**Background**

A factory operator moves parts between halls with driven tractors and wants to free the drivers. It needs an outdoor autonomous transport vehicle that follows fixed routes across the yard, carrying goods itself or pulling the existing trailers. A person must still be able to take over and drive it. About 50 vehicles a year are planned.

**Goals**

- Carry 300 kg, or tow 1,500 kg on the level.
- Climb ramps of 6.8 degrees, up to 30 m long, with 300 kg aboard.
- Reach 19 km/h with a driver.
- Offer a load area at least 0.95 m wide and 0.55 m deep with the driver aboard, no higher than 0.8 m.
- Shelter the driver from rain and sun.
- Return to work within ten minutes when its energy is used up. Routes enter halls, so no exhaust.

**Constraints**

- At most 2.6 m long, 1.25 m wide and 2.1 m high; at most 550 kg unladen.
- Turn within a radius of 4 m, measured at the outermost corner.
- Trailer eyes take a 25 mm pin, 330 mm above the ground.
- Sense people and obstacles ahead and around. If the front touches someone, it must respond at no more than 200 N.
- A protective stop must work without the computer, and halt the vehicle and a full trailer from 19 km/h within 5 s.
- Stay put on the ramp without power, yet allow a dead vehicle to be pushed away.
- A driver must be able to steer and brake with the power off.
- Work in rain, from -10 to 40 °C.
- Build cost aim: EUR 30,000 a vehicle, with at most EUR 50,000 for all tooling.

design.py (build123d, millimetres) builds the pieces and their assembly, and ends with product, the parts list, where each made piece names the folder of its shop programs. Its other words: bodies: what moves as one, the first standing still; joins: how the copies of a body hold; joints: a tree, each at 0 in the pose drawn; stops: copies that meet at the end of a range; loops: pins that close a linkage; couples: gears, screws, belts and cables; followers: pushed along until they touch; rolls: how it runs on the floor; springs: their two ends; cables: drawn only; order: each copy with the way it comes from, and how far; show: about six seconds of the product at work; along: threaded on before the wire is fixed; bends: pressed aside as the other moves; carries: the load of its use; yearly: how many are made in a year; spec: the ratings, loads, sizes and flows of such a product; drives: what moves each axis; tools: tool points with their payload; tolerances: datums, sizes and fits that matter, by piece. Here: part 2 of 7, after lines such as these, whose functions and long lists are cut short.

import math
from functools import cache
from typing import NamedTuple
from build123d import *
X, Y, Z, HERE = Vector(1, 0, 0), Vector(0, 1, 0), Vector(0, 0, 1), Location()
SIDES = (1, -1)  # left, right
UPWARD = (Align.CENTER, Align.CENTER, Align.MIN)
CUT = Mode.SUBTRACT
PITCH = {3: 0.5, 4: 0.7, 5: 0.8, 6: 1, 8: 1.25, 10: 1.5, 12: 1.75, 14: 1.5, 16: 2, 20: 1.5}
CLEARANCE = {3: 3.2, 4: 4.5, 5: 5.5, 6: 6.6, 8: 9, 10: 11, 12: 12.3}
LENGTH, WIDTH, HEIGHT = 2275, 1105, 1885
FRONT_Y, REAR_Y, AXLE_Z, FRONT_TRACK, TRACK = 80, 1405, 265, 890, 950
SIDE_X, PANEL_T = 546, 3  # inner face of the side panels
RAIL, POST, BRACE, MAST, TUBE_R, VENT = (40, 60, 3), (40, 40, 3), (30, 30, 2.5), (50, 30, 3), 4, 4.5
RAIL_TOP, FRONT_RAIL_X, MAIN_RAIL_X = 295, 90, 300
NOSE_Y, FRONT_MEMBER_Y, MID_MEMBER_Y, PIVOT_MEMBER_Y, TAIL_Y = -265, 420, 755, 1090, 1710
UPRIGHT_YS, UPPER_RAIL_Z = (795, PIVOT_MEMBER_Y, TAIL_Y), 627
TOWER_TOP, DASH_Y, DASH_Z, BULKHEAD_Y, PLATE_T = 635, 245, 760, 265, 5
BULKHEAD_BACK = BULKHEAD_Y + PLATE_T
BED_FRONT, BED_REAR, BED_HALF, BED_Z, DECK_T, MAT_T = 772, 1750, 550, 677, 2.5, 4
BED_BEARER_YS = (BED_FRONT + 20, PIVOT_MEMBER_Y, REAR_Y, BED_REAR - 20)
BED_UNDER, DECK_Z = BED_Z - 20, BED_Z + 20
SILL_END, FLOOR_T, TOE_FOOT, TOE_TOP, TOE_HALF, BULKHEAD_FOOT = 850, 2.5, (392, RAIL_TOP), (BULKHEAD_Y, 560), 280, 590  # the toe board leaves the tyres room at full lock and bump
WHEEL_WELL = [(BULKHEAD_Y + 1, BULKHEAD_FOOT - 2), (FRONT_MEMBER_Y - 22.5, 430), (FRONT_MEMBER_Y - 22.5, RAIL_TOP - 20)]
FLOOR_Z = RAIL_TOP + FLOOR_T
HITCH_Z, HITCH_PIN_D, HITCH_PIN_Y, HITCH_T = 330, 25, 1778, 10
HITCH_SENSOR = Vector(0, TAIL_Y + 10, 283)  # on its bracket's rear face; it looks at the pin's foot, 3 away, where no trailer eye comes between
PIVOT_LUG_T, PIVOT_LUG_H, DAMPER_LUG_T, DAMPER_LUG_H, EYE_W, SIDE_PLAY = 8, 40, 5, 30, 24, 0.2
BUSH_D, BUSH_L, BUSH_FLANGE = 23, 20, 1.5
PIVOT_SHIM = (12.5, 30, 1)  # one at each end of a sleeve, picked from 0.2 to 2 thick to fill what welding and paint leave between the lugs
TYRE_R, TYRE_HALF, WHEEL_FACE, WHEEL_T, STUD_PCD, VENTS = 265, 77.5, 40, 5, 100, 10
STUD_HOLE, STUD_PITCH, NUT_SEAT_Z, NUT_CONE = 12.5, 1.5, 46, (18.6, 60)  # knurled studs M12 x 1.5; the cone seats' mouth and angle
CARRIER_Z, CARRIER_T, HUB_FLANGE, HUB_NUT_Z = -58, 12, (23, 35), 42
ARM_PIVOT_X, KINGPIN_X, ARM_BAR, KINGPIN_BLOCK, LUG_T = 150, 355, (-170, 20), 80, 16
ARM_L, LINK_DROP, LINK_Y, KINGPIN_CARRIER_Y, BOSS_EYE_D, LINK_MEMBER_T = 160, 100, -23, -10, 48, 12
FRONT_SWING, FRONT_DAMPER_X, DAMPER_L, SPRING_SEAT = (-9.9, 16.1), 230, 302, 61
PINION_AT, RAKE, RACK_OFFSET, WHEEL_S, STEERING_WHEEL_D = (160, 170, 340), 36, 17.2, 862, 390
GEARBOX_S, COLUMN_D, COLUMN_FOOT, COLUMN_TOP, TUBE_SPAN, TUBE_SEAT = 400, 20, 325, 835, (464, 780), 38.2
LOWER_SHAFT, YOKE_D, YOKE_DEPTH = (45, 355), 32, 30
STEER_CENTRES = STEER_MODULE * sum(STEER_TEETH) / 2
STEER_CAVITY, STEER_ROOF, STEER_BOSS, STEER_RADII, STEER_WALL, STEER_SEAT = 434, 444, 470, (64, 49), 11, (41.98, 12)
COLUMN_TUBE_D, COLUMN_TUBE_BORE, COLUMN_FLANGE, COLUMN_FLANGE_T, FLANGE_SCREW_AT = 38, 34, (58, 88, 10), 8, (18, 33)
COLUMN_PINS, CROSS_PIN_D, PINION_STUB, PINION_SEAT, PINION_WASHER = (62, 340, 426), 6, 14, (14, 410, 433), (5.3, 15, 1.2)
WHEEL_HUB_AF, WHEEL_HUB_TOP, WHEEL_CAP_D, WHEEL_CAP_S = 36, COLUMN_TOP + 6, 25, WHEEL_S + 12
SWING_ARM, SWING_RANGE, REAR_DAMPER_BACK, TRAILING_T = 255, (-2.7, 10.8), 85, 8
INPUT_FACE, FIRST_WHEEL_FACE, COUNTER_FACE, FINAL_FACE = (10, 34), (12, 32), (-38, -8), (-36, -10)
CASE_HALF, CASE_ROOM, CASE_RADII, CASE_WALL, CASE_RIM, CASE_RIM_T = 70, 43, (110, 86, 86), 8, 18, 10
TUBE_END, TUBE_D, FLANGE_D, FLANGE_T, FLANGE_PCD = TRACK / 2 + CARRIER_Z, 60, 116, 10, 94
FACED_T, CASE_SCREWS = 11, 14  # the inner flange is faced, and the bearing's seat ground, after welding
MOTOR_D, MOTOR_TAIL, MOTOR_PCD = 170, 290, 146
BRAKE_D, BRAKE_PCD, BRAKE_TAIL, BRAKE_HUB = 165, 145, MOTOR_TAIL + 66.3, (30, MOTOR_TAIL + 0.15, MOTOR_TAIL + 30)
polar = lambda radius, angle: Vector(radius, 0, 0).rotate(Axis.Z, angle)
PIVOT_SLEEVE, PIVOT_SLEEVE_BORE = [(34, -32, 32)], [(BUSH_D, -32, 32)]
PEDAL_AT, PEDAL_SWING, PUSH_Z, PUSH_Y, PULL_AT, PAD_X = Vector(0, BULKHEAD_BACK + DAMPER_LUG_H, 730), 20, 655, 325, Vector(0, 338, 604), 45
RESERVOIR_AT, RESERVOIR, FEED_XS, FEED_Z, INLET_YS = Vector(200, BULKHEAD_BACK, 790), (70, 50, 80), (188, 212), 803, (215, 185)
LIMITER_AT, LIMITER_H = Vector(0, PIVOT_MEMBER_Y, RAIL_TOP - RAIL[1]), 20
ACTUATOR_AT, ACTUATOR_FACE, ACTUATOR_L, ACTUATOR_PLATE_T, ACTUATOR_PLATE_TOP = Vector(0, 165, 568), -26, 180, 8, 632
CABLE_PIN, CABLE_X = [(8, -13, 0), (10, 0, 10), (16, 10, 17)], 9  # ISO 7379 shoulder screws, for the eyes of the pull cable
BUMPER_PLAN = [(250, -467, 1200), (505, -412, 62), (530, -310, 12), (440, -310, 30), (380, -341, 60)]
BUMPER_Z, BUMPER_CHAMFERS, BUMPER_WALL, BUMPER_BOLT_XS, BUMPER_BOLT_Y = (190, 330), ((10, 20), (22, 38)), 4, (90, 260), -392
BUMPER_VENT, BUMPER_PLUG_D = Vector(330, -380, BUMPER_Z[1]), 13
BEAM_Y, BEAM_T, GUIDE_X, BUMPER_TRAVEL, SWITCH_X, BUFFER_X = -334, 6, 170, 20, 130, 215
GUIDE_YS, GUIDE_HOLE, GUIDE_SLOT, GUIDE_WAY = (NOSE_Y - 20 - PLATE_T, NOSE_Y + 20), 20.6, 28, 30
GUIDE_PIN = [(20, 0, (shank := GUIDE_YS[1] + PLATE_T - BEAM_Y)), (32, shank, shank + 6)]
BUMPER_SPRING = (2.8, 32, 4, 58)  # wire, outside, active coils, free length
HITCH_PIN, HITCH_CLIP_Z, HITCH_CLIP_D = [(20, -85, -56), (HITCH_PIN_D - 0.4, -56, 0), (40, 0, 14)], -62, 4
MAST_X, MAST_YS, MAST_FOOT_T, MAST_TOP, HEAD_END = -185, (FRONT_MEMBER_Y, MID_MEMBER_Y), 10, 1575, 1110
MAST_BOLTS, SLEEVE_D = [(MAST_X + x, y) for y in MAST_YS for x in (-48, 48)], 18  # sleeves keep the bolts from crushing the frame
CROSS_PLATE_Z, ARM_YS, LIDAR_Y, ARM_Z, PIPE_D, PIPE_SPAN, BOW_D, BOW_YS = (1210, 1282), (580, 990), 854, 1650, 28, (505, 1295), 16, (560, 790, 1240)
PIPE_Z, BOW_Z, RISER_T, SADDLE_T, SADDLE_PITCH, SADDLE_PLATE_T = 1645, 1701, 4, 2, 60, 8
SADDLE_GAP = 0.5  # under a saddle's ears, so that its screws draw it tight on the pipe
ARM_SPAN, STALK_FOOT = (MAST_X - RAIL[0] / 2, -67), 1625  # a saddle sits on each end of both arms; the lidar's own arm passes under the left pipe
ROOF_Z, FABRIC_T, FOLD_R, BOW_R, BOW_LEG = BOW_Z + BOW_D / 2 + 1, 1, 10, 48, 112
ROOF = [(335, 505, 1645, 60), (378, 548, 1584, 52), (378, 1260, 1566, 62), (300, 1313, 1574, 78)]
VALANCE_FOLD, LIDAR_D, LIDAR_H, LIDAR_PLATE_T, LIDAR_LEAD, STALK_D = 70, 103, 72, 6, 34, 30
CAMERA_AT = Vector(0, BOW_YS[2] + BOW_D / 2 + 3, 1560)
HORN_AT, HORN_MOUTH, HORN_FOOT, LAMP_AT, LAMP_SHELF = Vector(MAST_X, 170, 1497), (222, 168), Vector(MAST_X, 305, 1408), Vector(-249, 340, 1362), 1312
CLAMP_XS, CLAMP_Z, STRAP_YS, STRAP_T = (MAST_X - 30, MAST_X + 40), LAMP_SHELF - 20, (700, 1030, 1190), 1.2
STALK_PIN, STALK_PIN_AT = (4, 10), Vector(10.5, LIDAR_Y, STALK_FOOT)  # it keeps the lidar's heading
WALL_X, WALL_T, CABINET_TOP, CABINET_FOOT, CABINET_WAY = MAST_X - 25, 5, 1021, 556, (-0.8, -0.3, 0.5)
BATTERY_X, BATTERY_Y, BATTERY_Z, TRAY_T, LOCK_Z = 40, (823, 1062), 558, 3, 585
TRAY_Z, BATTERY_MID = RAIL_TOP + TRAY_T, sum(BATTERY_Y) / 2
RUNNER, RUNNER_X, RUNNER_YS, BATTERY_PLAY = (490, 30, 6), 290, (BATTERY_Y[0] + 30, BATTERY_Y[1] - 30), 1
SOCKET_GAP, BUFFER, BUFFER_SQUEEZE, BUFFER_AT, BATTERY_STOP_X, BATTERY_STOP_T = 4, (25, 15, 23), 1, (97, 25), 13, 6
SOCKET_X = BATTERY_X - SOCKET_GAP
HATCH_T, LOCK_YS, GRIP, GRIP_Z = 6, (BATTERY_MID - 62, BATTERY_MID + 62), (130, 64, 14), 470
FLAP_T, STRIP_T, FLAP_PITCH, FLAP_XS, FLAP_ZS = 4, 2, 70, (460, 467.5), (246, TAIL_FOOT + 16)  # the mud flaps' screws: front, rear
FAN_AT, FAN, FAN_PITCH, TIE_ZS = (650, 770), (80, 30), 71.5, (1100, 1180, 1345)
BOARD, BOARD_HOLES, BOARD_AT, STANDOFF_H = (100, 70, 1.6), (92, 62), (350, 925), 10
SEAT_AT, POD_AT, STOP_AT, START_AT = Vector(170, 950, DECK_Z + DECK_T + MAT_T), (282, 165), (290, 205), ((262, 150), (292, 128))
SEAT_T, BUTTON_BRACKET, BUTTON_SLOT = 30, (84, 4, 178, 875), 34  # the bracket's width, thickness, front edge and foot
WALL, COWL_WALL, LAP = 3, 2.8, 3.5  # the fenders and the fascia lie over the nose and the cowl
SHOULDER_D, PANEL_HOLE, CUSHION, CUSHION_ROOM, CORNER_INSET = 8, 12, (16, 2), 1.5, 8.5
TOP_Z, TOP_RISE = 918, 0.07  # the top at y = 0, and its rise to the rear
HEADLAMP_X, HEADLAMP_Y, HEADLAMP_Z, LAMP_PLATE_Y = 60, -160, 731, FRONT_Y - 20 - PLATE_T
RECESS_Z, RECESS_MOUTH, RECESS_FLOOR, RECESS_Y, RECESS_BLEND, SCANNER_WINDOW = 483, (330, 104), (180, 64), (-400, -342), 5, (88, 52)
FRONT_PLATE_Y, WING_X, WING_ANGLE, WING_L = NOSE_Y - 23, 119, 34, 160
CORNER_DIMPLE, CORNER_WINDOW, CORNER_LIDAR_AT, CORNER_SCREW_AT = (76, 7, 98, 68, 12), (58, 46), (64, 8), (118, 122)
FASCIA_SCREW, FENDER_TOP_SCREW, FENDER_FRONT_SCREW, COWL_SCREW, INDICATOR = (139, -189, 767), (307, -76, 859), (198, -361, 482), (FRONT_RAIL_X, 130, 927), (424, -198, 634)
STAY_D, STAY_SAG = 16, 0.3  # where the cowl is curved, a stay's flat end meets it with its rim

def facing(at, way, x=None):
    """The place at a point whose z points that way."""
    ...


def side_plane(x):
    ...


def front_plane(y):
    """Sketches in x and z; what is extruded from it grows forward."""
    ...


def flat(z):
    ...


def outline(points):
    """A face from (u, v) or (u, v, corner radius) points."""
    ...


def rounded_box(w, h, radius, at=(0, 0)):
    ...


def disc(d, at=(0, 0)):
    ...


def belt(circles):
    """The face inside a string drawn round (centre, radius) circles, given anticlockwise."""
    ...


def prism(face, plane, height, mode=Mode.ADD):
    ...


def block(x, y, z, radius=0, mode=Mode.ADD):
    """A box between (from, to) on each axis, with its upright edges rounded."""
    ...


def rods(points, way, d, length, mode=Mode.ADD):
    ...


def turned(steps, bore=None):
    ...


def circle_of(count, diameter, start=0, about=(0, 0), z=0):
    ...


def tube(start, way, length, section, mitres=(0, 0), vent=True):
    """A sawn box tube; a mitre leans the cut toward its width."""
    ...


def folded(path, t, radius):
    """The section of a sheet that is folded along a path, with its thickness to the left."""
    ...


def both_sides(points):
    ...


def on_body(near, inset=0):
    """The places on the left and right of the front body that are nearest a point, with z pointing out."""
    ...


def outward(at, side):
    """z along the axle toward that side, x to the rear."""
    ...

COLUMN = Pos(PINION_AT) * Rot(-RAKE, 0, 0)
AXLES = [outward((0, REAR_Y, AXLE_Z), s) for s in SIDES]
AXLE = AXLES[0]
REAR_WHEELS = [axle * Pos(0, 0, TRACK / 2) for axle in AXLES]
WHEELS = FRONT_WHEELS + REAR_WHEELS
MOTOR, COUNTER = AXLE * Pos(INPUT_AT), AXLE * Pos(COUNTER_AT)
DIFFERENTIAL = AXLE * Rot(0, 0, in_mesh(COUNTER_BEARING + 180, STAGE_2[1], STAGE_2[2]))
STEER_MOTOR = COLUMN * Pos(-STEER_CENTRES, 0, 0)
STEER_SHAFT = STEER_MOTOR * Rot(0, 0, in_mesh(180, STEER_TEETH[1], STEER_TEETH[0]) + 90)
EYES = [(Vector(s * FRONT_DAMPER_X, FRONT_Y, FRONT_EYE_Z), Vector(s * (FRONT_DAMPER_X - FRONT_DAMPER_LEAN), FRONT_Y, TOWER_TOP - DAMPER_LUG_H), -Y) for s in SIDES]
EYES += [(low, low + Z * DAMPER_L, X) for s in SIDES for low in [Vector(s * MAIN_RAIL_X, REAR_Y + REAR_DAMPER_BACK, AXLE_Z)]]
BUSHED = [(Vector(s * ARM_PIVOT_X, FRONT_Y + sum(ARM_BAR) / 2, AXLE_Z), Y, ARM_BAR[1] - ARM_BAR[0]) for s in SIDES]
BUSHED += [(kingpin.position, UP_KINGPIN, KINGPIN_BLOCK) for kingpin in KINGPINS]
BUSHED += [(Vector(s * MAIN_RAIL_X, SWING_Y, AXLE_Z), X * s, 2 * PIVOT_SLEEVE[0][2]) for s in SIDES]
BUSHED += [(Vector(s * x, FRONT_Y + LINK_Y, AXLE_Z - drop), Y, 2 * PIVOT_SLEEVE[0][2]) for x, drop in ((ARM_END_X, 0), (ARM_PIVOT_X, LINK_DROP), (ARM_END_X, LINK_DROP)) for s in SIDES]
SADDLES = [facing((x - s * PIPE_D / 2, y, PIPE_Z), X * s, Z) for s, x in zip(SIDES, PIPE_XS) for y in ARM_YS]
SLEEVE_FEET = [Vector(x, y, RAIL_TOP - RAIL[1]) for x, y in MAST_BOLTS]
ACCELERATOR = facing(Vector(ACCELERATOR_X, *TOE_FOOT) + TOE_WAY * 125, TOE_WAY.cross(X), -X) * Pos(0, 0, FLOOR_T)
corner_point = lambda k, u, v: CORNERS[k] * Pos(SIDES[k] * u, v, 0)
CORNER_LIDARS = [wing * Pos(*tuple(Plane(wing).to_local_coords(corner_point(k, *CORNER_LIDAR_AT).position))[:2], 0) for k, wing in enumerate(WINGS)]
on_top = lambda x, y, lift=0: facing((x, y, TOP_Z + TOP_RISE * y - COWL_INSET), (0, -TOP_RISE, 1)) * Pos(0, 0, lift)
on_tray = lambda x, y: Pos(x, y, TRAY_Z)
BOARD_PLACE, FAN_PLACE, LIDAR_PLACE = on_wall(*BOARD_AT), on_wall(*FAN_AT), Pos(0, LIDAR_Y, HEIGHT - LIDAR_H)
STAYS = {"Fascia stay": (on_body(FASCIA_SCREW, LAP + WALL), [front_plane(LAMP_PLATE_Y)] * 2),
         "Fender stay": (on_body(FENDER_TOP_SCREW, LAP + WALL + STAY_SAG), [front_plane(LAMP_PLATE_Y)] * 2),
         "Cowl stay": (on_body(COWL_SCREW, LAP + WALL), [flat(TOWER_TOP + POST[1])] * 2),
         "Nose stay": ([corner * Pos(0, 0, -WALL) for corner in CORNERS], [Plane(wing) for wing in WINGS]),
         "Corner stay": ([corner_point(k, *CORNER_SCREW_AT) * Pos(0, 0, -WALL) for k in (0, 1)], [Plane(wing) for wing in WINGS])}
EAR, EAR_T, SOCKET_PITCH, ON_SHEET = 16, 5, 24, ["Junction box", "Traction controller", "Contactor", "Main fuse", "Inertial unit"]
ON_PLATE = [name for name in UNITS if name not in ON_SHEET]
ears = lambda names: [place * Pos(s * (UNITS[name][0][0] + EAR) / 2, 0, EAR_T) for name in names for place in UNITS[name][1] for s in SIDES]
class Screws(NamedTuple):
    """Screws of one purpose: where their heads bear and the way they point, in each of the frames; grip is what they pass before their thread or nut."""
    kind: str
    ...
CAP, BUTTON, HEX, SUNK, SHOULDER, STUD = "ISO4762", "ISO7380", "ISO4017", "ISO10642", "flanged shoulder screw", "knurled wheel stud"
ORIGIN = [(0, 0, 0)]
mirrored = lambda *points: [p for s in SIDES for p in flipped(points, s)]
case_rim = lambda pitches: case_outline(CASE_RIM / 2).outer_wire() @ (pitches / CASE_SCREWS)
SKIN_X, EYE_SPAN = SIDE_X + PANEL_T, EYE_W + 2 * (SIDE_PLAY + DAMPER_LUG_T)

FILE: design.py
sleeve_length = lambda length: length + 2 * (BUSH_FLANGE + SIDE_PLAY)
bushed_span = lambda length, lug: sleeve_length(length) + 2 * (PIVOT_SHIM[2] + lug)
pivot_bolts = lambda length, pair, lug: Screws(CAP, 12, length, (grip := bushed_span(pair[0][2], lug)), -Z, [(0, 0, grip / 2)], [facing(at, way) for at, way, _ in pair])
panel_screws = lambda d, thread, panels, places: Screws(SHOULDER, d, panels + CUSHION_ROOM + thread, panels + CUSHION_ROOM, -Z, [(0, 0, CUSHION_ROOM)], places)
SCREWS = {
    "Arm bolt": pivot_bolts(230, BUSHED[:2], PIVOT_LUG_T),
    "Kingpin": pivot_bolts(140, BUSHED[2:4], LUG_T),
    "Swing bolt": pivot_bolts(110, BUSHED[4:6], PIVOT_LUG_T),
    "Link bolt": pivot_bolts(110, BUSHED[6:], PIVOT_LUG_T),
    "Damper bolt": Screws(CAP, 12, 55, EYE_SPAN, -Z, [(0, 0, EYE_SPAN / 2)], [facing(high, pin) for _, high, pin in EYES] + [facing(low, pin) for low, _, pin in EYES[:2]]),
    "Trailing bolt": Screws(CAP, 12, 55, (span := EYE_W + 2 * (SIDE_PLAY + TRAILING_T)), -Z, [(REAR_DAMPER_BACK, 0, MAIN_RAIL_X + span / 2)], AXLES),
    "Pedal bolt": Screws(CAP, 12, 55, EYE_SPAN, X, [PEDAL_AT - X * EYE_SPAN / 2]),
    "Wheel stud": Screws(STUD, 12, 38, NUT_SEAT_Z - HUB_FLANGE[0], Z, circle_of(4, STUD_PCD, 45, z=HUB_FLANGE[0]), WHEELS),
    "Caliper bolt": Screws(HEX, 10, 30, CARRIER_T, Z, [(-100, y, CARRIER_Z) for y in (-32, 32)], WHEELS),
    "Carrier screw": Screws(CAP, 10, 22, CARRIER_T, -Z, circle_of(6, FLANGE_PCD, 30, z=CARRIER_Z + CARRIER_T), REAR_WHEELS),
    "Tube screw": Screws(CAP, 10, 25, FACED_T, -Z, circle_of(6, FLANGE_PCD, 30, z=CASE_HALF + FACED_T), AXLES),
    "Case screw": Screws(CAP, 8, 20, CASE_RIM_T, -Z, [case_rim(k) + Z * CASE_RIM_T for k in range(CASE_SCREWS)], [AXLE]),
    "Final wheel screw": Screws(CAP, 10, 22, 8, -Z, circle_of(8, 108, z=FINAL_FACE[1] + 8), [DIFFERENTIAL]),
    "Motor screw": Screws(CAP, 6, 240, MOTOR_TAIL - CASE_HALF, -Z, circle_of(4, MOTOR_PCD, 30, z=MOTOR_TAIL), [MOTOR]),
    "Holding brake screw": Screws(CAP, 8, 80, BRAKE_TAIL - MOTOR_TAIL, -Z, circle_of(3, BRAKE_PCD, 15, z=BRAKE_TAIL), [MOTOR]),
    "Encoder screw": Screws(CAP, 4, 25, 18, -Z, circle_of(2, 64, 90, z=BRAKE_TAIL + 18), [MOTOR]),
    "Rack screw": Screws(CAP, 8, 20, POST[2], -Y, mirrored(*[(FRONT_RAIL_X, DASH_Y - 20 + POST[2], z) for z in (315, 372)])),
    "Gearbox screw": Screws(CAP, 5, 20, 8, Z, [polar(STEER_RADII[0] - 5.5, a) + Z * (GEARBOX_S - 8) for a in (50, -50)] + circle_of(3, 2 * STEER_RADII[1] - 11, 0, (-STEER_CENTRES, 0), GEARBOX_S - 8)[1:], [COLUMN]),
    "Steering motor screw": Screws(CAP, 5, 20, STEER_ROOF - STEER_CAVITY, Z, circle_of(4, 64, 45, z=STEER_CAVITY), [STEER_MOTOR]),
    "Pinion screw": Screws(BUTTON, 5, 12, PINION_WASHER[2] + 0.3, Z, [(0, 0, PINION_SEAT[1] - PINION_WASHER[2])], [STEER_SHAFT]),
    "Column flange screw": Screws(CAP, 6, 25, COLUMN_FLANGE_T, -Z, [(u * FLANGE_SCREW_AT[0], v * FLANGE_SCREW_AT[1], STEER_BOSS + COLUMN_FLANGE_T) for u in SIDES for v in SIDES], [COLUMN]),
    "Steering wheel screw": Screws(CAP, 8, 20, WHEEL_HUB_TOP - COLUMN_TOP, -Z, [(0, 0, WHEEL_HUB_TOP)], [COLUMN]),
    "Angle sensor screw": Screws(CAP, 4, 25, 18, Z, circle_of(2, 50, 90, z=GEARBOX_S - 26), [COLUMN]),
    "Actuator screw": Screws(CAP, 6, 20, ACTUATOR_PLATE_T, -X, [ACTUATOR_AT + Vector(ACTUATOR_FACE + ACTUATOR_PLATE_T, p.X, p.Y) for p in circle_of(4, 64, 45)]),
    "Master cylinder screw": Screws(CAP, 8, 20, PLATE_T, -Y, mirrored((36, BULKHEAD_BACK, PUSH_Z))),
    "Reservoir screw": Screws(CAP, 5, 10, EAR_T, -Y, [RESERVOIR_AT + Vector(s * (RESERVOIR[0] + EAR) / 2, EAR_T, RESERVOIR[2] - 20) for s in SIDES]),
    "Limiter screw": Screws(CAP, 6, 35, LIMITER_H, Z, [LIMITER_AT - Z * LIMITER_H]),
    "Accelerator screw": Screws(CAP, 5, 20, 6, -Z, [(0, y, 6) for y in (-98, 98)], [ACCELERATOR]),
    "Guide screw": Screws(SUNK, 8, 20, BEAM_T, Y, mirrored((GUIDE_X, BEAM_Y - BEAM_T, AXLE_Z))),
    "Bumper bolt": Screws(BUTTON, 8, 25, BEAM_T, Z, mirrored(*[(x, BUMPER_BOLT_Y, BUMPER_Z[0] - BEAM_T) for x in BUMPER_BOLT_XS])),
    "Switch screw": Screws(CAP, 4, 30, 20, -Z, mirrored(*[(SWITCH_X + x, NOSE_Y, RAIL_TOP + 20) for x in (-11, 11)])),
    "Mast bolt": Screws(CAP, 10, 90, FLOOR_Z + MAST_FOOT_T - RAIL_TOP + RAIL[1], -Z, [(x, y, FLOOR_Z + MAST_FOOT_T) for x, y in MAST_BOLTS]),
    "Cross plate screw": Screws(BUTTON, 5, 16, 2, X, [(WALL_X - 2, y, z) for y in MAST_YS for z in (CROSS_PLATE_Z[0] + 10, CROSS_PLATE_Z[1] - 10)]),
    "Pipe bolt": Screws(CAP, 6, 8, SADDLE_GAP + SADDLE_T, -Z, mirrored((SADDLE_PITCH / 2, 0, SADDLE_GAP + SADDLE_T)), SADDLES),
    "Stalk screw": Screws(CAP, 10, 25, BRACE[2], Z, [(0, LIDAR_Y, STALK_FOOT - BRACE[2])]),
    "Lidar screw": Screws(CAP, 5, 12, LIDAR_PLATE_T, Z, circle_of(3, 80, 30, z=-LIDAR_PLATE_T), [LIDAR_PLACE]),
    "Horn screw": Screws(CAP, 8, 12, BRACE[2], Z, [HORN_FOOT - Z * BRACE[2]]),
    "Lamp shelf screw": Screws(HEX, 6, 50, 3 + MAST[1] + PLATE_T, Y, [(x, MAST_YS[0] - MAST[1] / 2 - 3, CLAMP_Z) for x in CLAMP_XS]),
    "Lamp screw": Screws(HEX, 8, 12, 3, Z, [(LAMP_AT.X, LAMP_AT.Y + 32, LAMP_SHELF - 3)]),
    "Camera screw": Screws(CAP, 5, 10, 3, Y, [CAMERA_AT + Vector(x, -3, 0) for x in (-12, 12)]),
    "Wall screw": Screws(BUTTON, 6, 20, WALL_T, X, [(WALL_X - WALL_T, y, z) for y, zs in zip(MAST_YS, ((400, 700, 980), (400, 660))) for z in zs]),
    "Unit screw": Screws(CAP, 5, 10, EAR_T, -Z, ORIGIN, ears(ON_PLATE)),
    "Box screw": Screws(CAP, 5, 16, EAR_T, -Z, ORIGIN, ears(ON_SHEET)),
    "Fan screw": Screws(CAP, 4, 35, FAN[1], -Z, circle_of(4, FAN_PITCH * math.sqrt(2), 45, z=FAN[1]), [FAN_PLACE]),
    "Board screw": Screws(CAP, 3, 6, BOARD[2], -Z, [(u * BOARD_HOLES[0] / 2, v * BOARD_HOLES[1] / 2, STANDOFF_H + BOARD[2]) for u in SIDES for v in SIDES], [BOARD_PLACE]),
    "Socket screw": Screws(CAP, 6, 25, 10, -Z, [(SOCKET_X - 25, BATTERY_MID + y, TRAY_Z + 10) for y in (-60, 60)]),
    "Runner screw": Screws(SUNK, 5, 16, RUNNER[2] - 1, -Z, [(x, 0, RUNNER[2] - 1) for x in (-200, -40, 200)], [on_tray(RUNNER_X, y) for y in RUNNER_YS]),
    "Hatch screw": Screws(BUTTON, 6, 16, HATCH_T, -X, [(SKIN_X, BATTERY_MID + y, z) for y in (-95, 95) for z in (325, 530)]),
    "Lock screw": Screws(BUTTON, 5, 16, HATCH_T, -X, [(SKIN_X, y, LOCK_Z) for y in (-52, 52)], [Pos(0, y, 0) for y in LOCK_YS]),
    "Seat panel screw": Screws(BUTTON, 6, 16, 2, Y, mirrored(*[(MAIN_RAIL_X, UPRIGHT_YS[0] - 22, z) for z in (470, 575)])),
    "Tail screw": Screws(BUTTON, 6, 20, PANEL_T, -Y, mirrored(*[(MAIN_RAIL_X, TAIL_Y + 20 + PANEL_T, z) for z in (470, 575)])),
    "Side screw": Screws(BUTTON, 5, 8, PANEL_T, -Z, ORIGIN, [outward((s * SKIN_X, y, z), s) for s in SIDES for y, z in ((1540, 635), (1451, 635), (1257, 635), (792, 609), (792, 320))]),
    "Mid panel screw": Screws(BUTTON, 5, 8, PANEL_T, X, [(-SKIN_X, y, 320) for y in (715, 530)]),
    "Cabinet screw": panel_screws(5, PLATE_T, WALL, [outward((-SKIN_X, y, 574), -1) for y in (704, 441)] + [Pos(WALL_X - 26, y, CABINET_TOP) for y in (320, 560)]),
    "Deck screw": Screws(BUTTON, 6, 16, DECK_T, -Z, mirrored(*[(470, y, DECK_Z + DECK_T) for y in BED_BEARER_YS])),
    "Seat screw": Screws(CAP, 8, 20, DECK_T + MAT_T, Z, [(SEAT_AT.X + x, SEAT_AT.Y, DECK_Z) for x in (-90, 90)]),
    "Front flap screw": Screws(BUTTON, 6, 20, FLAP_T + STRIP_T, -Y, mirrored(*[(FLAP_XS[0] + s * FLAP_PITCH / 2, FRONT_MEMBER_Y + 20 + FLAP_T + STRIP_T, FLAP_ZS[0]) for s in SIDES])),
    "Rear flap screw": Screws(BUTTON, 6, 16, PANEL_T + FLAP_T + STRIP_T, -Y, mirrored(*[(FLAP_XS[1] + s * FLAP_PITCH / 2, TAIL_Y + 20 + PANEL_T, FLAP_ZS[1]) for s in SIDES])),
    "Body screw": panel_screws(6, 10, LAP + WALL, on_body(FASCIA_SCREW) + on_body(FENDER_TOP_SCREW, STAY_SAG)),
    "Nose screw": panel_screws(6, 10, CORNER_INSET + WALL, on_body(FENDER_FRONT_SCREW)),
    "Inner screw": panel_screws(6, 10, WALL, on_body(COWL_SCREW, LAP) + [corner_point(k, *CORNER_SCREW_AT) for k in (0, 1)]),
    "Headlamp screw": Screws(CAP, 4, 10, 2, -Z, [(x, 0, 2) for x in (-25, 25)], [facing((s * HEADLAMP_X, HEADLAMP_Y, HEADLAMP_Z), Y) for s in SIDES]),
    "Scanner screw": Screws(CAP, 4, 10, 3, Z, [(x, 0, -3) for x in (-22, 22)], [facing((0, FRONT_PLATE_Y, RECESS_Z), -Y), *CORNER_LIDARS]),
}
NUTTED = ["Arm bolt", "Kingpin", "Swing bolt", "Link bolt", "Damper bolt", "Trailing bolt", "Pedal bolt", "Mast bolt", "Rear flap screw", "Lamp shelf screw"]
# Thin walls take countersunk rivet nuts, flush with their face. Hole and length of each size, and the head's depth
RIVET_NUTS, RIVET_HEAD = {4: (6, 10), 5: (7, 11), 6: (9, 14), 8: (11, 17)}, 1.5
RIVETED = ["Switch screw", "Accelerator screw", "Box screw", "Cross plate screw", "Socket screw", "Seat panel screw", "Tail screw", "Deck screw", "Front flap screw", "Wall screw", "Runner screw", "Limiter screw", "Bumper bolt"]
riveted = lambda d: [(name, floor) for name in RIVETED if SCREWS[name].d == d for floor in SCREWS[name].floors()]
CUSHIONED = [(name, head) for name, screws in SCREWS.items() if screws.kind == SHOULDER for head in screws.heads()]
CAP_HEADS, SUNK_HEAD = {3: 5.5, 4: 7, 5: 8.5, 6: 10, 8: 13, 10: 16, 12: 18}, 2.24


def shanks(name, seen_from):
    """The screws' places in their own frame, or as a piece at that place sees them."""
    screws = SCREWS[name]
    return [seen_from.inverse() * head for head in screws.heads()] if seen_from is not None else [facing(seat, -screws.way) for seat in screws.seats]


def holes(name, d, depth, seen_from):
    with Locations(*[place * Pos(0, 0, 1) for place in shanks(name, seen_from)]):
        Cylinder(d / 2, depth + 1, align=(Align.CENTER, Align.CENTER, Align.MAX), mode=CUT)


def clear_for(*names, seen_from=None):
    for name in names:
        holes(name, PANEL_HOLE if SCREWS[name].kind == SHOULDER else CLEARANCE[SCREWS[name].d], SCREWS[name].length + 2, seen_from)


def reach_in_for(name, seen_from=HERE):
    """The head bears inside a box tube, and goes in through the far wall."""
    clear_for(name, seen_from=seen_from)
    with Locations(*shanks(name, seen_from)):
        Cylinder(CAP_HEADS[SCREWS[name].d] / 2 + 1, 40, align=UPWARD, mode=CUT)


def rivet_nuts_for(*names):
    for screws in (SCREWS[name] for name in names):
        radius = RIVET_NUTS[screws.d][0] / 2
        with Locations(*screws.floors()):
            CounterSinkHole(radius, radius + RIVET_HEAD, 6, 90)


def tap_for(*names, seen_from=None, past=2):
    for name in names:
        holes(name, SCREWS[name].d, SCREWS[name].length + past, seen_from)


def blind_thread(points, way, d, depth):
    """A tapped hole, with the drill's room under it."""
    rods(points, way, d, depth, CUT)
    rods(points, way, d - PITCH[d], depth + 2 * PITCH[d], CUT)


def blind_for(name, seen_from=None):
    screws = SCREWS[name]
    for place in shanks(name, seen_from):
        blind_thread([place.position], -Plane(place).z_dir, screws.d, screws.length + 2 * PITCH[screws.d])


# ---------------------------------------------------------------- frame, MIG welded
def make_nose_member():
    with BuildPart() as part:
        tube((-230, NOSE_Y, AXLE_Z), X, 460, RAIL, vent=False)
        rods(mirrored((GUIDE_X, NOSE_Y - 20, AXLE_Z)), Y, GUIDE_WAY, RAIL[0], CUT)
        rivet_nuts_for("Switch screw")
    return part.part


def make_front_rail():
    with BuildPart() as part:
        tube((FRONT_RAIL_X, NOSE_Y + 20, AXLE_Z), Y, FRONT_MEMBER_Y - NOSE_Y - 40, RAIL)
    return part.part


def make_front_member():
    with BuildPart() as part:
        tube((-SIDE_X, FRONT_MEMBER_Y, AXLE_Z), X, 2 * SIDE_X, RAIL)
        rods(SLEEVE_FEET, Z, SLEEVE_D + 0.2, RAIL[1], CUT)
        rivet_nuts_for("Front flap screw")
    return part.part


def make_mid_member():
    with BuildPart() as part:
        tube((40 - SIDE_X, MID_MEMBER_Y, AXLE_Z), X, 2 * SIDE_X - 80, RAIL)
        rods(SLEEVE_FEET, Z, SLEEVE_D + 0.2, RAIL[1], CUT)
    return part.part


def make_crush_sleeve():
    with BuildPart() as part:
        Cylinder(SLEEVE_D / 2, RAIL[1], align=UPWARD)
        Hole(CLEARANCE[10] / 2)
    return part.part


def make_main_rail():
    with BuildPart() as part:
        tube((MAIN_RAIL_X, FRONT_MEMBER_Y + 20, AXLE_Z), Y, MID_MEMBER_Y - FRONT_MEMBER_Y - 40, RAIL)
    return part.part


def make_pivot_member():
    with BuildPart() as part:
        tube((-MAIN_RAIL_X - 55, PIVOT_MEMBER_Y, AXLE_Z), X, 2 * MAIN_RAIL_X + 110, RAIL)
        rivet_nuts_for("Limiter screw")
    return part.part


def make_link_member():
    """Hangs under both front rails, and carries the inner pivots of the links."""
    with BuildPart() as part:
        top, low, plane = RAIL_TOP - RAIL[1], AXLE_Z - LINK_DROP, front_plane(FRONT_Y + LINK_Y + LINK_MEMBER_T / 2)
        prism(both_sides([(FRONT_RAIL_X + 18, top), (ARM_PIVOT_X + 15, low + 15), (ARM_PIVOT_X - 12, low - 18), (FRONT_RAIL_X - 10, top - 45, 30)]), plane, LINK_MEMBER_T)
        for s in SIDES:
            prism(disc(BOSS_EYE_D, (s * ARM_PIVOT_X, low)), plane, LINK_MEMBER_T)
            prism(disc(PIVOT_SLEEVE[0][0] + 0.3, (s * ARM_PIVOT_X, low)), plane, LINK_MEMBER_T, CUT)
    return part.part


def make_sill():
    with BuildPart() as part:
        tube((SIDE_X - 20, FRONT_MEMBER_Y + 20, RAIL_TOP - 20), Y, SILL_END - FRONT_MEMBER_Y - 20, POST)
    return part.part


def make_sill_plate():
    with BuildPart() as part:
        prism([(391, 292, 2), (SILL_END + 3, 292, 2), (SILL_END + 3, 232, 4), (500, 226, 15), (470, 204, 8), (391, 204, 4)], side_plane(SIDE_X), PANEL_T)
    return part.part


def make_upright():
    with BuildPart() as part:
        tube((MAIN_RAIL_X, UPRIGHT_YS[0], RAIL_TOP), Z, UPPER_RAIL_Z - 30 - RAIL_TOP, POST, vent=False)
        rivet_nuts_for("Seat panel screw")
    return part.part


def make_upper_rail():
    with BuildPart() as part:
        tube((MAIN_RAIL_X, UPRIGHT_YS[0] - 20, UPPER_RAIL_Z), Y, TAIL_Y - UPRIGHT_YS[0] + 40, RAIL)
    return part.part


def make_hitch_member():
    with BuildPart() as part:
        tube((20 - MAIN_RAIL_X, TAIL_Y, HITCH_Z), X, 2 * MAIN_RAIL_X - 40, RAIL)
    return part.part


HITCH_BRACE = (Vector(MAIN_RAIL_X, TAIL_Y - 20, 360), Vector(MAIN_RAIL_X, TAIL_Y - 160, UPPER_RAIL_Z - 30))
MAST_BRACE = (Vector(MAST_X, MAST_YS[1] + 15, MAST_TOP - 125), Vector(MAST_X, MAST_YS[1] + 140, MAST_TOP))
ARM_BRACE = (Vector(ARM_PIVOT_X + 20, -120, 0), Vector(FRONT_DAMPER_X, -20, 0))
brace_place = lambda ends, into: facing(ends[0], ends[1] - ends[0], into)


def brace(ends, into):
    """Spans an inside corner; into is the normal of the face at its start."""
    angle = (ends[1] - ends[0]).get_angle(into)
    tube((0, 0, 0), Z, (ends[1] - ends[0]).length, BRACE, (-angle, 90 - angle))


def make_hitch_brace():
    with BuildPart() as part:
        brace(HITCH_BRACE, -Y)
    return part.part


def make_hitch_plate():
    with BuildPart() as part:
        end = BUMPER_PLAN[0][1] + LENGTH
        prism([(-90, TAIL_Y + 20), (90, TAIL_Y + 20), (90, TAIL_Y + 32, 5), (24, end, 25), (-24, end, 25), (-90, TAIL_Y + 32, 5)], flat(0), HITCH_T)
        rods([(0, HITCH_PIN_Y, 0)], Z, HITCH_PIN_D + 0.5, HITCH_T, CUT)
    return part.part


def make_hitch_bracket():
    """Hangs under the hitch member, and holds the sensor that sees the pin."""
    with BuildPart() as part:
        foot, top = HITCH_SENSOR.Z - 15, HITCH_Z - RAIL[1] / 2
        prism([(-15, foot, 5), (15, foot, 5), (15, top), (-15, top)], front_plane(HITCH_SENSOR.Y), PLATE_T)
        rods([HITCH_SENSOR], -Y, CLEARANCE[12], PLATE_T, CUT)
    return part.part


def make_hitch_pin():
    with BuildPart() as part:
        turned(HITCH_PIN)
        rods([(-20, 0, HITCH_CLIP_Z)], X, HITCH_CLIP_D + 0.5, 40, CUT)
    return part.part

def make_bed_side():
    with BuildPart() as part:
        tube((BED_HALF - 20, BED_FRONT, BED_Z), Y, BED_REAR - BED_FRONT, POST, vent=False)
    return part.part


def make_bed_bearer():
    with BuildPart() as part:
        tube((40 - BED_HALF, REAR_Y, BED_Z), X, 2 * BED_HALF - 80, POST, vent=False)
        rivet_nuts_for("Deck screw", "Box screw")
    return part.part


def make_tower_post():
    with BuildPart() as part:
        tube((FRONT_RAIL_X, FRONT_Y, RAIL_TOP), Z, TOWER_TOP - RAIL_TOP, POST)
    return part.part


def make_tower_beam():
    with BuildPart() as part:
        tube((-230, FRONT_Y, TOWER_TOP + 20), X, 460, POST, vent=False)
    return part.part


def make_dash_post():
    with BuildPart() as part:
        tube((FRONT_RAIL_X, DASH_Y, RAIL_TOP), Z, DASH_Z - 20 - RAIL_TOP, POST, vent=False)
        reach_in_for("Rack screw")
    return part.part


def make_dash_beam():
    with BuildPart() as part:
        tube((-470, DASH_Y, DASH_Z), X, 940, POST, vent=False)
    return part.part


def make_dash_strut():
    with BuildPart() as part:
        tube((FRONT_RAIL_X, FRONT_Y + 20, TOWER_TOP + 20), Y, DASH_Y - FRONT_Y - 40, POST)
    return part.part


def lug(height, half_foot, radius, hole, t):
    """Its hole lies on z, its foot toward -x."""
    prism([(-height, -half_foot), (0, -radius), (0, radius), (-height, half_foot)], flat(-t / 2), t)
    rods([(0, 0, -t / 2)], Z, 2 * radius, t)
    rods([(0, 0, -t / 2)], Z, hole, t, CUT)


def make_pivot_lug():
    with BuildPart() as part:
        lug(PIVOT_LUG_H, 25, 22, CLEARANCE[12], PIVOT_LUG_T)
    return part.part


def make_damper_lug():
    with BuildPart() as part:
        lug(DAMPER_LUG_H, 24, 18, CLEARANCE[12], DAMPER_LUG_T)
    return part.part


def make_floor():
    """Floor and toe board in one, stitch welded to the frame."""
    with BuildPart() as part:
        prism(folded([(BULKHEAD_Y, BULKHEAD_FOOT), TOE_TOP, TOE_FOOT, (MID_MEMBER_Y + 18, RAIL_TOP)], FLOOR_T, 3), side_plane(-535), 1070)
        for s in SIDES:
            block((s * TOE_HALF, s * SIDE_X), (0, FRONT_MEMBER_Y - 20), (RAIL_TOP, BULKHEAD_FOOT), mode=CUT)
        crossing = Axis(COLUMN.position, Plane(COLUMN).z_dir).intersect(Plane(ACCELERATOR).offset(-FLOOR_T / 2))
        rods([crossing - Plane(ACCELERATOR).z_dir * 5], Plane(ACCELERATOR).z_dir, YOKE_D + 10, 10, CUT)
        clear_for("Mast bolt")
        rivet_nuts_for("Accelerator screw")
    return part.part


def make_wheel_well():
    with BuildPart() as part:
        prism(folded(WHEEL_WELL, FLOOR_T, 3), side_plane(TOE_HALF + FLOOR_T), SIDE_X - PLATE_T - TOE_HALF - FLOOR_T)
    return part.part


def make_well_cheek():
    with BuildPart() as part:
        back = FRONT_MEMBER_Y - 20
        prism([(BULKHEAD_Y, BULKHEAD_FOOT), TOE_TOP, TOE_FOOT, (back, RAIL_TOP), (back, 432), (BULKHEAD_Y + 3, BULKHEAD_FOOT)], side_plane(TOE_HALF), FLOOR_T)
    return part.part


BULKHEAD_HOLES = [(-330, 700, 40), (0, PUSH_Z, 30), (CABLE_X, PULL_AT.Z - 1, 14), (300, 850, 16.3), (375, 850, 22.3), *[(x, FEED_Z, 14) for x in FEED_XS]]


def make_bulkhead():
    with BuildPart() as part:
        prism(both_sides([(528, BULKHEAD_FOOT, 3), (520, 715, 60), (446, 920, 25)]), front_plane(BULKHEAD_BACK), PLATE_T)
        for x, z, d in BULKHEAD_HOLES:
            rods([(x, BULKHEAD_Y, z)], Y, d, PLATE_T, CUT)
        clear_for("Master cylinder screw")
        tap_for("Unit screw", "Reservoir screw", seen_from=HERE)
    return part.part


def make_button_bracket():
    """Its fork lies right under the cowl, round a stop button, and takes the blow of the hand."""
    with BuildPart() as part:
        w, t, front, foot = BUTTON_BRACKET
        ceiling = lambda y: TOP_Z + TOP_RISE * y - LAP - WALL
        prism(folded([(BULKHEAD_Y, foot), (BULKHEAD_Y, ceiling(BULKHEAD_Y)), (front, ceiling(front))], t, t), side_plane(-w / 2), w)
        prism(belt([((0, y), BUTTON_SLOT / 2) for y in (0, -BUTTON_SLOT)]), Plane(on_top(0, STOP_AT[1])), -3 * t, CUT)
    return part.part


def make_column_gusset():
    with BuildPart() as part:
        under = lambda y: tuple((COLUMN * Pos(0, y, GEARBOX_S - 8)).position)[1:]
        rise = (under(0)[0] - BULKHEAD_BACK) * math.tan(math.radians(RAKE))
        prism([(BULKHEAD_BACK, under(0)[1] + rise), under(60), (under(60)[0] - 10, under(60)[1] - 15, 5), (BULKHEAD_BACK, 625)], side_plane(-2.5), 5)
    return part.part


def make_column_plate():
    with BuildPart() as part:
        prism(rounded_box(208, 145, 15, (-21, -2)), flat(GEARBOX_S - 8), 8)
        rods([(0, 0, GEARBOX_S - 8)], Z, YOKE_D + 4, 8, CUT)
        clear_for("Gearbox screw")
        tap_for("Angle sensor screw")
    return part.part


def make_actuator_plate():
    with BuildPart() as part:
        prism([(BULKHEAD_Y, BULKHEAD_FOOT + 2), (BULKHEAD_Y, ACTUATOR_PLATE_TOP), (120, ACTUATOR_PLATE_TOP, 15), (120, 522, 15), (210, 522, 15)], side_plane(ACTUATOR_FACE), ACTUATOR_PLATE_T)
        rods([ACTUATOR_AT + X * ACTUATOR_FACE], X, 40.2, ACTUATOR_PLATE_T, CUT)
        clear_for("Actuator screw")
    return part.part


def make_actuator_gusset():
    """Reaches across the pull cable's line, so that the plate isn't bent sideways."""
    with BuildPart() as part:
        face = ACTUATOR_FACE + ACTUATOR_PLATE_T
        prism([(face, 140), (face + 14, 140, 4), (36, BULKHEAD_Y - 12, 4), (36, BULKHEAD_Y), (face, BULKHEAD_Y)], flat(ACTUATOR_PLATE_TOP - 1 - PLATE_T), PLATE_T)
    return part.part


def make_front_plate():
    """Carries the nose scanner, and on its wings the corner lidars."""
    with BuildPart() as part:
        tip = Vector(WING_X, FRONT_PLATE_Y) + polar(WING_L, WING_ANGLE)
        prism(folded([(-tip.X, tip.Y), (-WING_X, FRONT_PLATE_Y), (WING_X, FRONT_PLATE_Y), (tip.X, tip.Y)], 3, 3), flat(278), 350)
        for s in SIDES:
            block((s * (WING_X - 10), s * 300), (-300, -150), (270, 440), mode=CUT)
        pierce(SCREWS["Scanner screw"].frames, 16)
        rivet_nuts_for("Box screw")
        clear_for("Scanner screw", seen_from=HERE)
    return part.part


def make_front_gusset():
    with BuildPart() as part:
        back = FRONT_PLATE_Y + 3
        prism([(back, RAIL_TOP), (back + 115, RAIL_TOP), (back + 115, RAIL_TOP + 10, 4), (back + 12, 470, 4), (back, 470)], side_plane(FRONT_RAIL_X - PLATE_T / 2), PLATE_T)
    return part.part


def make_lamp_plate():
    with BuildPart() as part:
        prism(both_sides([(232, TOWER_TOP + 8, 5), (232, 822, 15), (170, 822, 15), (120, 780, 20)]), front_plane(LAMP_PLATE_Y + PLATE_T), PLATE_T)
    return part.part


def make_lamp_bracket():
    with BuildPart() as part:
        prism(folded([(LAMP_PLATE_Y, 745), (LAMP_PLATE_Y, 772), (HEADLAMP_Y, 772), (HEADLAMP_Y, 717)], 2, 2), side_plane(-94), 188)
        clear_for("Headlamp screw", seen_from=HERE)
        pierce(SCREWS["Headlamp screw"].frames, 8)
    return part.part


def stay_place(name, k):
    seat, face = (Plane(pair[k]) if isinstance(pair[k], Location) else pair[k] for pair in STAYS[name])
    return facing(seat.origin, -seat.z_dir, face.z_dir)


def stay(name):
    """A round bar, tapped for a panel's screw and sawn off on the slant where it meets the frame."""
    Cylinder(STAY_D / 2, 400, align=UPWARD)
    split(bisect_by=Plane(stay_place(name, 0).inverse() * STAYS[name][1][0].location), keep=Keep.TOP)
    blind_thread(ORIGIN, Z, 6, 17)


def make_fascia_stay():
    with BuildPart() as part:
        stay("Fascia stay")
    return part.part


def make_fender_stay():
    with BuildPart() as part:
        stay("Fender stay")
    return part.part


def make_cowl_stay():
    with BuildPart() as part:
        stay("Cowl stay")
    return part.part


def make_nose_stay():
    with BuildPart() as part:
        stay("Nose stay")
    return part.part


def make_corner_stay():
    with BuildPart() as part:
        stay("Corner stay")
    return part.part


def make_fender_post():
    """Reclosable tape holds the fender's rear strip to it."""
    with BuildPart() as part:
        prism([(402, RAIL_TOP), (434, RAIL_TOP), (366, 550, 4), (326, 550, 4), (390, 330, 30)], side_plane(SIDE_X - PLATE_T), PLATE_T)
    return part.part


def make_panel_rail():
    with BuildPart() as part:
        block((SIDE_X - PLATE_T, SIDE_X), (812, TAIL_Y + 18), (BED_UNDER - 45, BED_UNDER))
        tap_for("Side screw", seen_from=HERE)
    return part.part


def make_panel_post():
    with BuildPart() as part:
        block((SIDE_X - PLATE_T, SIDE_X), (777, 812), (RAIL_TOP, BED_UNDER))
        tap_for("Side screw", seen_from=HERE)
    return part.part


def make_cabinet_frame():
    with BuildPart() as part:
        prism([(434, RAIL_TOP), (777, RAIL_TOP), (777, 595), (385, 595, 5), (370, 535)], side_plane(-SIDE_X), PLATE_T)
        prism([(480, 345, 15), (735, 345, 15), (735, 535, 15), (430, 535, 15)], side_plane(-SIDE_X), PLATE_T, CUT)
        rods([(-SIDE_X, MAST_YS[1], 400)], X, 14, PLATE_T, CUT)  # a driver's way to the wall's lower screw
        tap_for("Cabinet screw", "Mid panel screw", seen_from=HERE)
    return part.part


def make_battery_tray():
    with BuildPart() as part:
        a, b = BATTERY_Y[0] - BATTERY_PLAY - TRAY_T, BATTERY_Y[1] + BATTERY_PLAY + TRAY_T
        prism(folded([(a, RAIL_TOP + 30), (a, RAIL_TOP), (b, RAIL_TOP), (b, RAIL_TOP + 30)], TRAY_T, 3), side_plane(-538), 1076)
        rivet_nuts_for("Socket screw", "Box screw", "Runner screw")
    return part.part


def make_battery_stop():
    """Welded into the corner of the tray's floor and wall."""
    with BuildPart() as part:
        (y, z), wall = BUFFER_AT, BATTERY_Y[1] + BATTERY_PLAY - BATTERY_MID
        prism([(y - 22, 0), (wall - 3, 0), (wall, 3), (wall, z + 18, 8), (y - 22, z + 18, 8)], side_plane(-BATTERY_STOP_T / 2), BATTERY_STOP_T)
        rods([(-BATTERY_STOP_T / 2, y, z)], X, CLEARANCE[8], BATTERY_STOP_T, CUT)
    return part.part


def make_battery_runner():
    with BuildPart() as part:
        prism(rounded_box(*RUNNER[:2], 5), flat(0), RUNNER[2])
        screws = SCREWS["Runner screw"]
        with Locations(*[(x, y, RUNNER[2]) for x, y, _ in screws.seats]):
            CounterSinkHole(CLEARANCE[screws.d] / 2, SUNK_HEAD * screws.d / 2 + RUNNER[2] - screws.grip, RUNNER[2], 90)
    return part.part


def make_battery_keeper():
    """Keeps the pack from jumping out of its tray."""
    with BuildPart() as part:
        top = UPPER_RAIL_Z - RAIL[1] / 2
        prism([(BATTERY_Y[0] + 10, top), (BATTERY_Y[0] + 25, BATTERY_Z + 2 * BATTERY_PLAY, 8), (BATTERY_Y[1] - 25, BATTERY_Z + 2 * BATTERY_PLAY, 8), (BATTERY_Y[1] - 10, top)], side_plane(MAIN_RAIL_X - PLATE_T / 2), PLATE_T)
    return part.part


# ---------------------------------------------------------------- bumper
def bumper_body(inset=0):
    """Lofted through its plan at five heights; it is widest on the mould's parting."""
    (low, high), ((low_in, low_up), (high_in, high_down)) = BUMPER_Z, BUMPER_CHAMFERS
    rows = [(low + inset, low_in + 0.65 * inset, 3 + inset), (low + low_up + 0.25 * inset, 1.5 + inset, 2 + inset), (sum(BUMPER_Z) / 2 - 10, inset, inset),
            (high - high_down - 0.27 * inset, 1.5 + inset, 1.5 + inset), (high - inset, high_in + 0.6 * inset, 3 + inset)]
    plan = both_sides(BUMPER_PLAN)
    corners = [Vector(p[:2]) for p in plan]
    normals = [Z.cross(b - a).normalized() for a, b in zip(corners, corners[1:] + corners[:1])]
    sections = []
    for z, front, rear in rows:
        points = []
        for k, (p, (*_, radius)) in enumerate(zip(corners, plan)):
            (a, da), (b, db) = ((n, rear if n.Y < -0.5 else front) for n in (normals[k - 1], normals[k]))
            q = p + Vector(da * b.Y - db * a.Y, db * a.X - da * b.X) / a.cross(b).Z
            points.append((q.X, q.Y, radius - math.copysign(min(da, db), a.cross(b).Z)))
        sections.append(Pos(0, 0, z) * outline(points).outer_wire())
    solid = Solid.make_loft(sections, ruled=True)
    rims = [e for e in solid.edges() if e.bounding_box().size.Z < 0.01 and abs(e.center().Z - rows[0][0]) * abs(e.center().Z - rows[-1][0]) < 0.01]
    return solid.fillet(7 - inset, rims)


def make_bumper():
    with BuildPart() as part:
        add(bumper_body())
        add(bumper_body(BUMPER_WALL), mode=CUT)
        rivet_nuts_for("Bumper bolt")
        rods([BUMPER_VENT], -Z, BUMPER_PLUG_D - 3, 2 * BUMPER_WALL, CUT)
    return part.part


def make_bumper_beam():
    with BuildPart() as part:
        foot = BUMPER_Z[0] - BEAM_T
        prism(folded([(BUMPER_BOLT_Y - 22, foot), (BEAM_Y, foot), (BEAM_Y, 318)], BEAM_T, 6), side_plane(-300), 600)
        clear_for("Bumper bolt")
        sunk = SCREWS["Guide screw"]
        with Locations(*sunk.heads()):
            CounterSinkHole(CLEARANCE[sunk.d] / 2, SUNK_HEAD * sunk.d / 2, BEAM_T + 1, 90)
    return part.part


def make_guide_plate():
    with BuildPart() as part:
        block((-24, 24), (-21, 21), (0, PLATE_T), 4)
        Hole(GUIDE_HOLE / 2)
    return part.part


def make_slot_plate():
    with BuildPart() as part:
        block((-24, 24), (-21, 21), (0, PLATE_T), 4)
        with BuildSketch():
            SlotOverall(GUIDE_SLOT, GUIDE_HOLE)
        extrude(amount=PLATE_T, mode=CUT)
    return part.part


def make_guide_pin():
    with BuildPart() as part:
        turned(GUIDE_PIN)
        blind_thread(ORIGIN, Z, 8, 19)
    return part.part


def make_bumper_stop():
    with BuildPart() as part:
        Cylinder(10, NOSE_Y - 20 - BEAM_Y - BUMPER_TRAVEL, align=UPWARD)
    return part.part


def make_bumper_spring():
    with BuildPart() as part:
        wire, outside = BUMPER_SPRING[:2]
        Cylinder(outside / 2, GUIDE_YS[0] - BEAM_Y, align=UPWARD)
        Cylinder(outside / 2 - wire, GUIDE_YS[0] - BEAM_Y, align=UPWARD, mode=CUT)
    return part.part


# ---------------------------------------------------------------- mast and canopy
def make_mast_foot():
    with BuildPart() as part:
        block((MAST_X - 64, MAST_X + 64), (MAST_YS[0] - 16, MAST_YS[0] + 16), (FLOOR_Z, FLOOR_Z + MAST_FOOT_T), 5)
        rods([(MAST_X, MAST_YS[0], FLOOR_Z)], Z, 14, MAST_FOOT_T, CUT)
        clear_for("Mast bolt")
    return part.part


def mast_post(y):
    tube((MAST_X, y, FLOOR_Z + MAST_FOOT_T), Z, MAST_TOP - FLOOR_Z - MAST_FOOT_T, MAST, vent=False)
    rivet_nuts_for("Wall screw", "Cross plate screw")


def make_front_post():
    with BuildPart() as part:
        mast_post(MAST_YS[0])
    return part.part


def make_rear_post():
    with BuildPart() as part:
        mast_post(MAST_YS[1])
    return part.part


def make_mast_rung():
    with BuildPart() as part:
        tube((MAST_X, MAST_YS[0] + 15, CROSS_PLATE_Z[0] + 27), Y, MAST_YS[1] - MAST_YS[0] - 30, RAIL)
    return part.part


def make_mast_head():
    with BuildPart() as part:
        tube((MAST_X, MAST_YS[0] - 15, MAST_TOP + 30), Y, HEAD_END - MAST_YS[0] + 15, RAIL, vent=False)
    return part.part


def make_mast_brace():
    with BuildPart() as part:
        brace(MAST_BRACE, Y)
    return part.part


def make_canopy_arm():
    with BuildPart() as part:
        tube((ARM_SPAN[0], 0, ARM_Z), X, ARM_SPAN[1] - ARM_SPAN[0], BRACE)
    return part.part


def make_lidar_arm():
    with BuildPart() as part:
        start = MAST_X + RAIL[0] / 2
        tube((start, LIDAR_Y, STALK_FOOT - BRACE[1] / 2), X, STALK_D / 2 + 5 - start, BRACE, vent=False)
        reach_in_for("Stalk screw")
        rods([STALK_PIN_AT], -Z, STALK_PIN[0] + 0.1, BRACE[2], CUT)
    return part.part


def make_saddle_plate():
    with BuildPart() as part:
        prism(rounded_box(SADDLE_PITCH + 20, BRACE[0], 4), flat(-SADDLE_PLATE_T), SADDLE_PLATE_T)
        tap_for("Pipe bolt", past=SADDLE_PLATE_T)
    return part.part


def make_horn_arm():
    with BuildPart() as part:
        tube(HORN_FOOT - Vector(0, 20, 15), Y, MAST_YS[0] - 15 - HORN_FOOT.Y + 20, BRACE, vent=False)
        reach_in_for("Horn screw")
    return part.part


def make_cross_plate():
    with BuildPart() as part:
        prism(rounded_box(MAST_YS[1] - MAST_YS[0] + 30, CROSS_PLATE_Z[1] - CROSS_PLATE_Z[0], 4, (sum(MAST_YS) / 2, sum(CROSS_PLATE_Z) / 2)), side_plane(WALL_X - 2), 2)
        clear_for("Cross plate screw")
    return part.part


def make_lamp_shelf():
    with BuildPart() as part:
        face = MAST_YS[0] - 15
        prism(folded([(face, LAMP_SHELF - 36), (face, LAMP_SHELF), (LAMP_AT.Y + 12, LAMP_SHELF)], 3, 3), side_plane(LAMP_AT.X - 16), CLAMP_XS[1] + 10 - LAMP_AT.X + 16)
        clear_for("Lamp shelf screw", "Lamp screw")
    return part.part


def make_clamp_plate():
    with BuildPart() as part:
        prism(rounded_box(CLAMP_XS[1] - CLAMP_XS[0] + 20, 18, 4, (sum(CLAMP_XS) / 2, CLAMP_Z)), front_plane(MAST_YS[0] + MAST[1] / 2 + PLATE_T), PLATE_T)
        clear_for("Lamp shelf screw")
    return part.part


def make_canopy_pipe():
    with BuildPart() as part:
        rods([(0, PIPE_SPAN[0], 0)], Y, PIPE_D, PIPE_SPAN[1] - PIPE_SPAN[0])
        rods([(0, PIPE_SPAN[0], 0)], Y, PIPE_D - 3, PIPE_SPAN[1] - PIPE_SPAN[0], CUT)
    return part.part


def make_bow_riser():
    """Threaded on a canopy pipe, it carries a bow."""
    with BuildPart() as part:
        top, plane = BOW_Z - BOW_D / 2 - PIPE_Z, front_plane(RISER_T / 2)
        prism([(-17, 0), (17, 0), (24, top), (-24, top)], plane, RISER_T)
        prism(disc(PIPE_D + 9), plane, RISER_T)
        prism(disc(PIPE_D + 0.3), plane, RISER_T, CUT)
    return part.part


SIDE_FOLD = ROOF[1][3]
BOW_HALF = ROOF[1][0] + (FOLD_R - BOW_D / 2 - BOW_R) * math.tan(math.radians(SIDE_FOLD / 2))
LEG_WAY = X.rotate(Axis.Y, SIDE_FOLD)
BOW_KNEE = Vector(BOW_HALF, 0, -BOW_R) + Z.rotate(Axis.Y, SIDE_FOLD) * BOW_R
HEM_ROD_AT = BOW_KNEE + LEG_WAY * (BOW_LEG - 20) - Z.rotate(Axis.Y, SIDE_FOLD) * (BOW_D / 2 + 5) + Z * BOW_Z


def make_canopy_bow():
    with BuildPart() as part:
        with BuildLine() as path:
            top = Line((0, 0, 0), (BOW_HALF, 0, 0))
            TangentArc(top @ 1, BOW_KNEE, tangent=X)
            Line(BOW_KNEE, BOW_KNEE + LEG_WAY * BOW_LEG)
        with BuildSketch(Plane.YZ):
            Circle(BOW_D / 2)
            Circle(BOW_D / 2 - 1.5, mode=CUT)
        sweep(path=path.line)
        mirror(about=Plane.YZ)
    return part.part


def make_hem_rod():
    with BuildPart() as part:
        rods([(0, BOW_YS[0] - 8, 0)], Y, 10, BOW_YS[2] - BOW_YS[0] + 16)
    return part.part
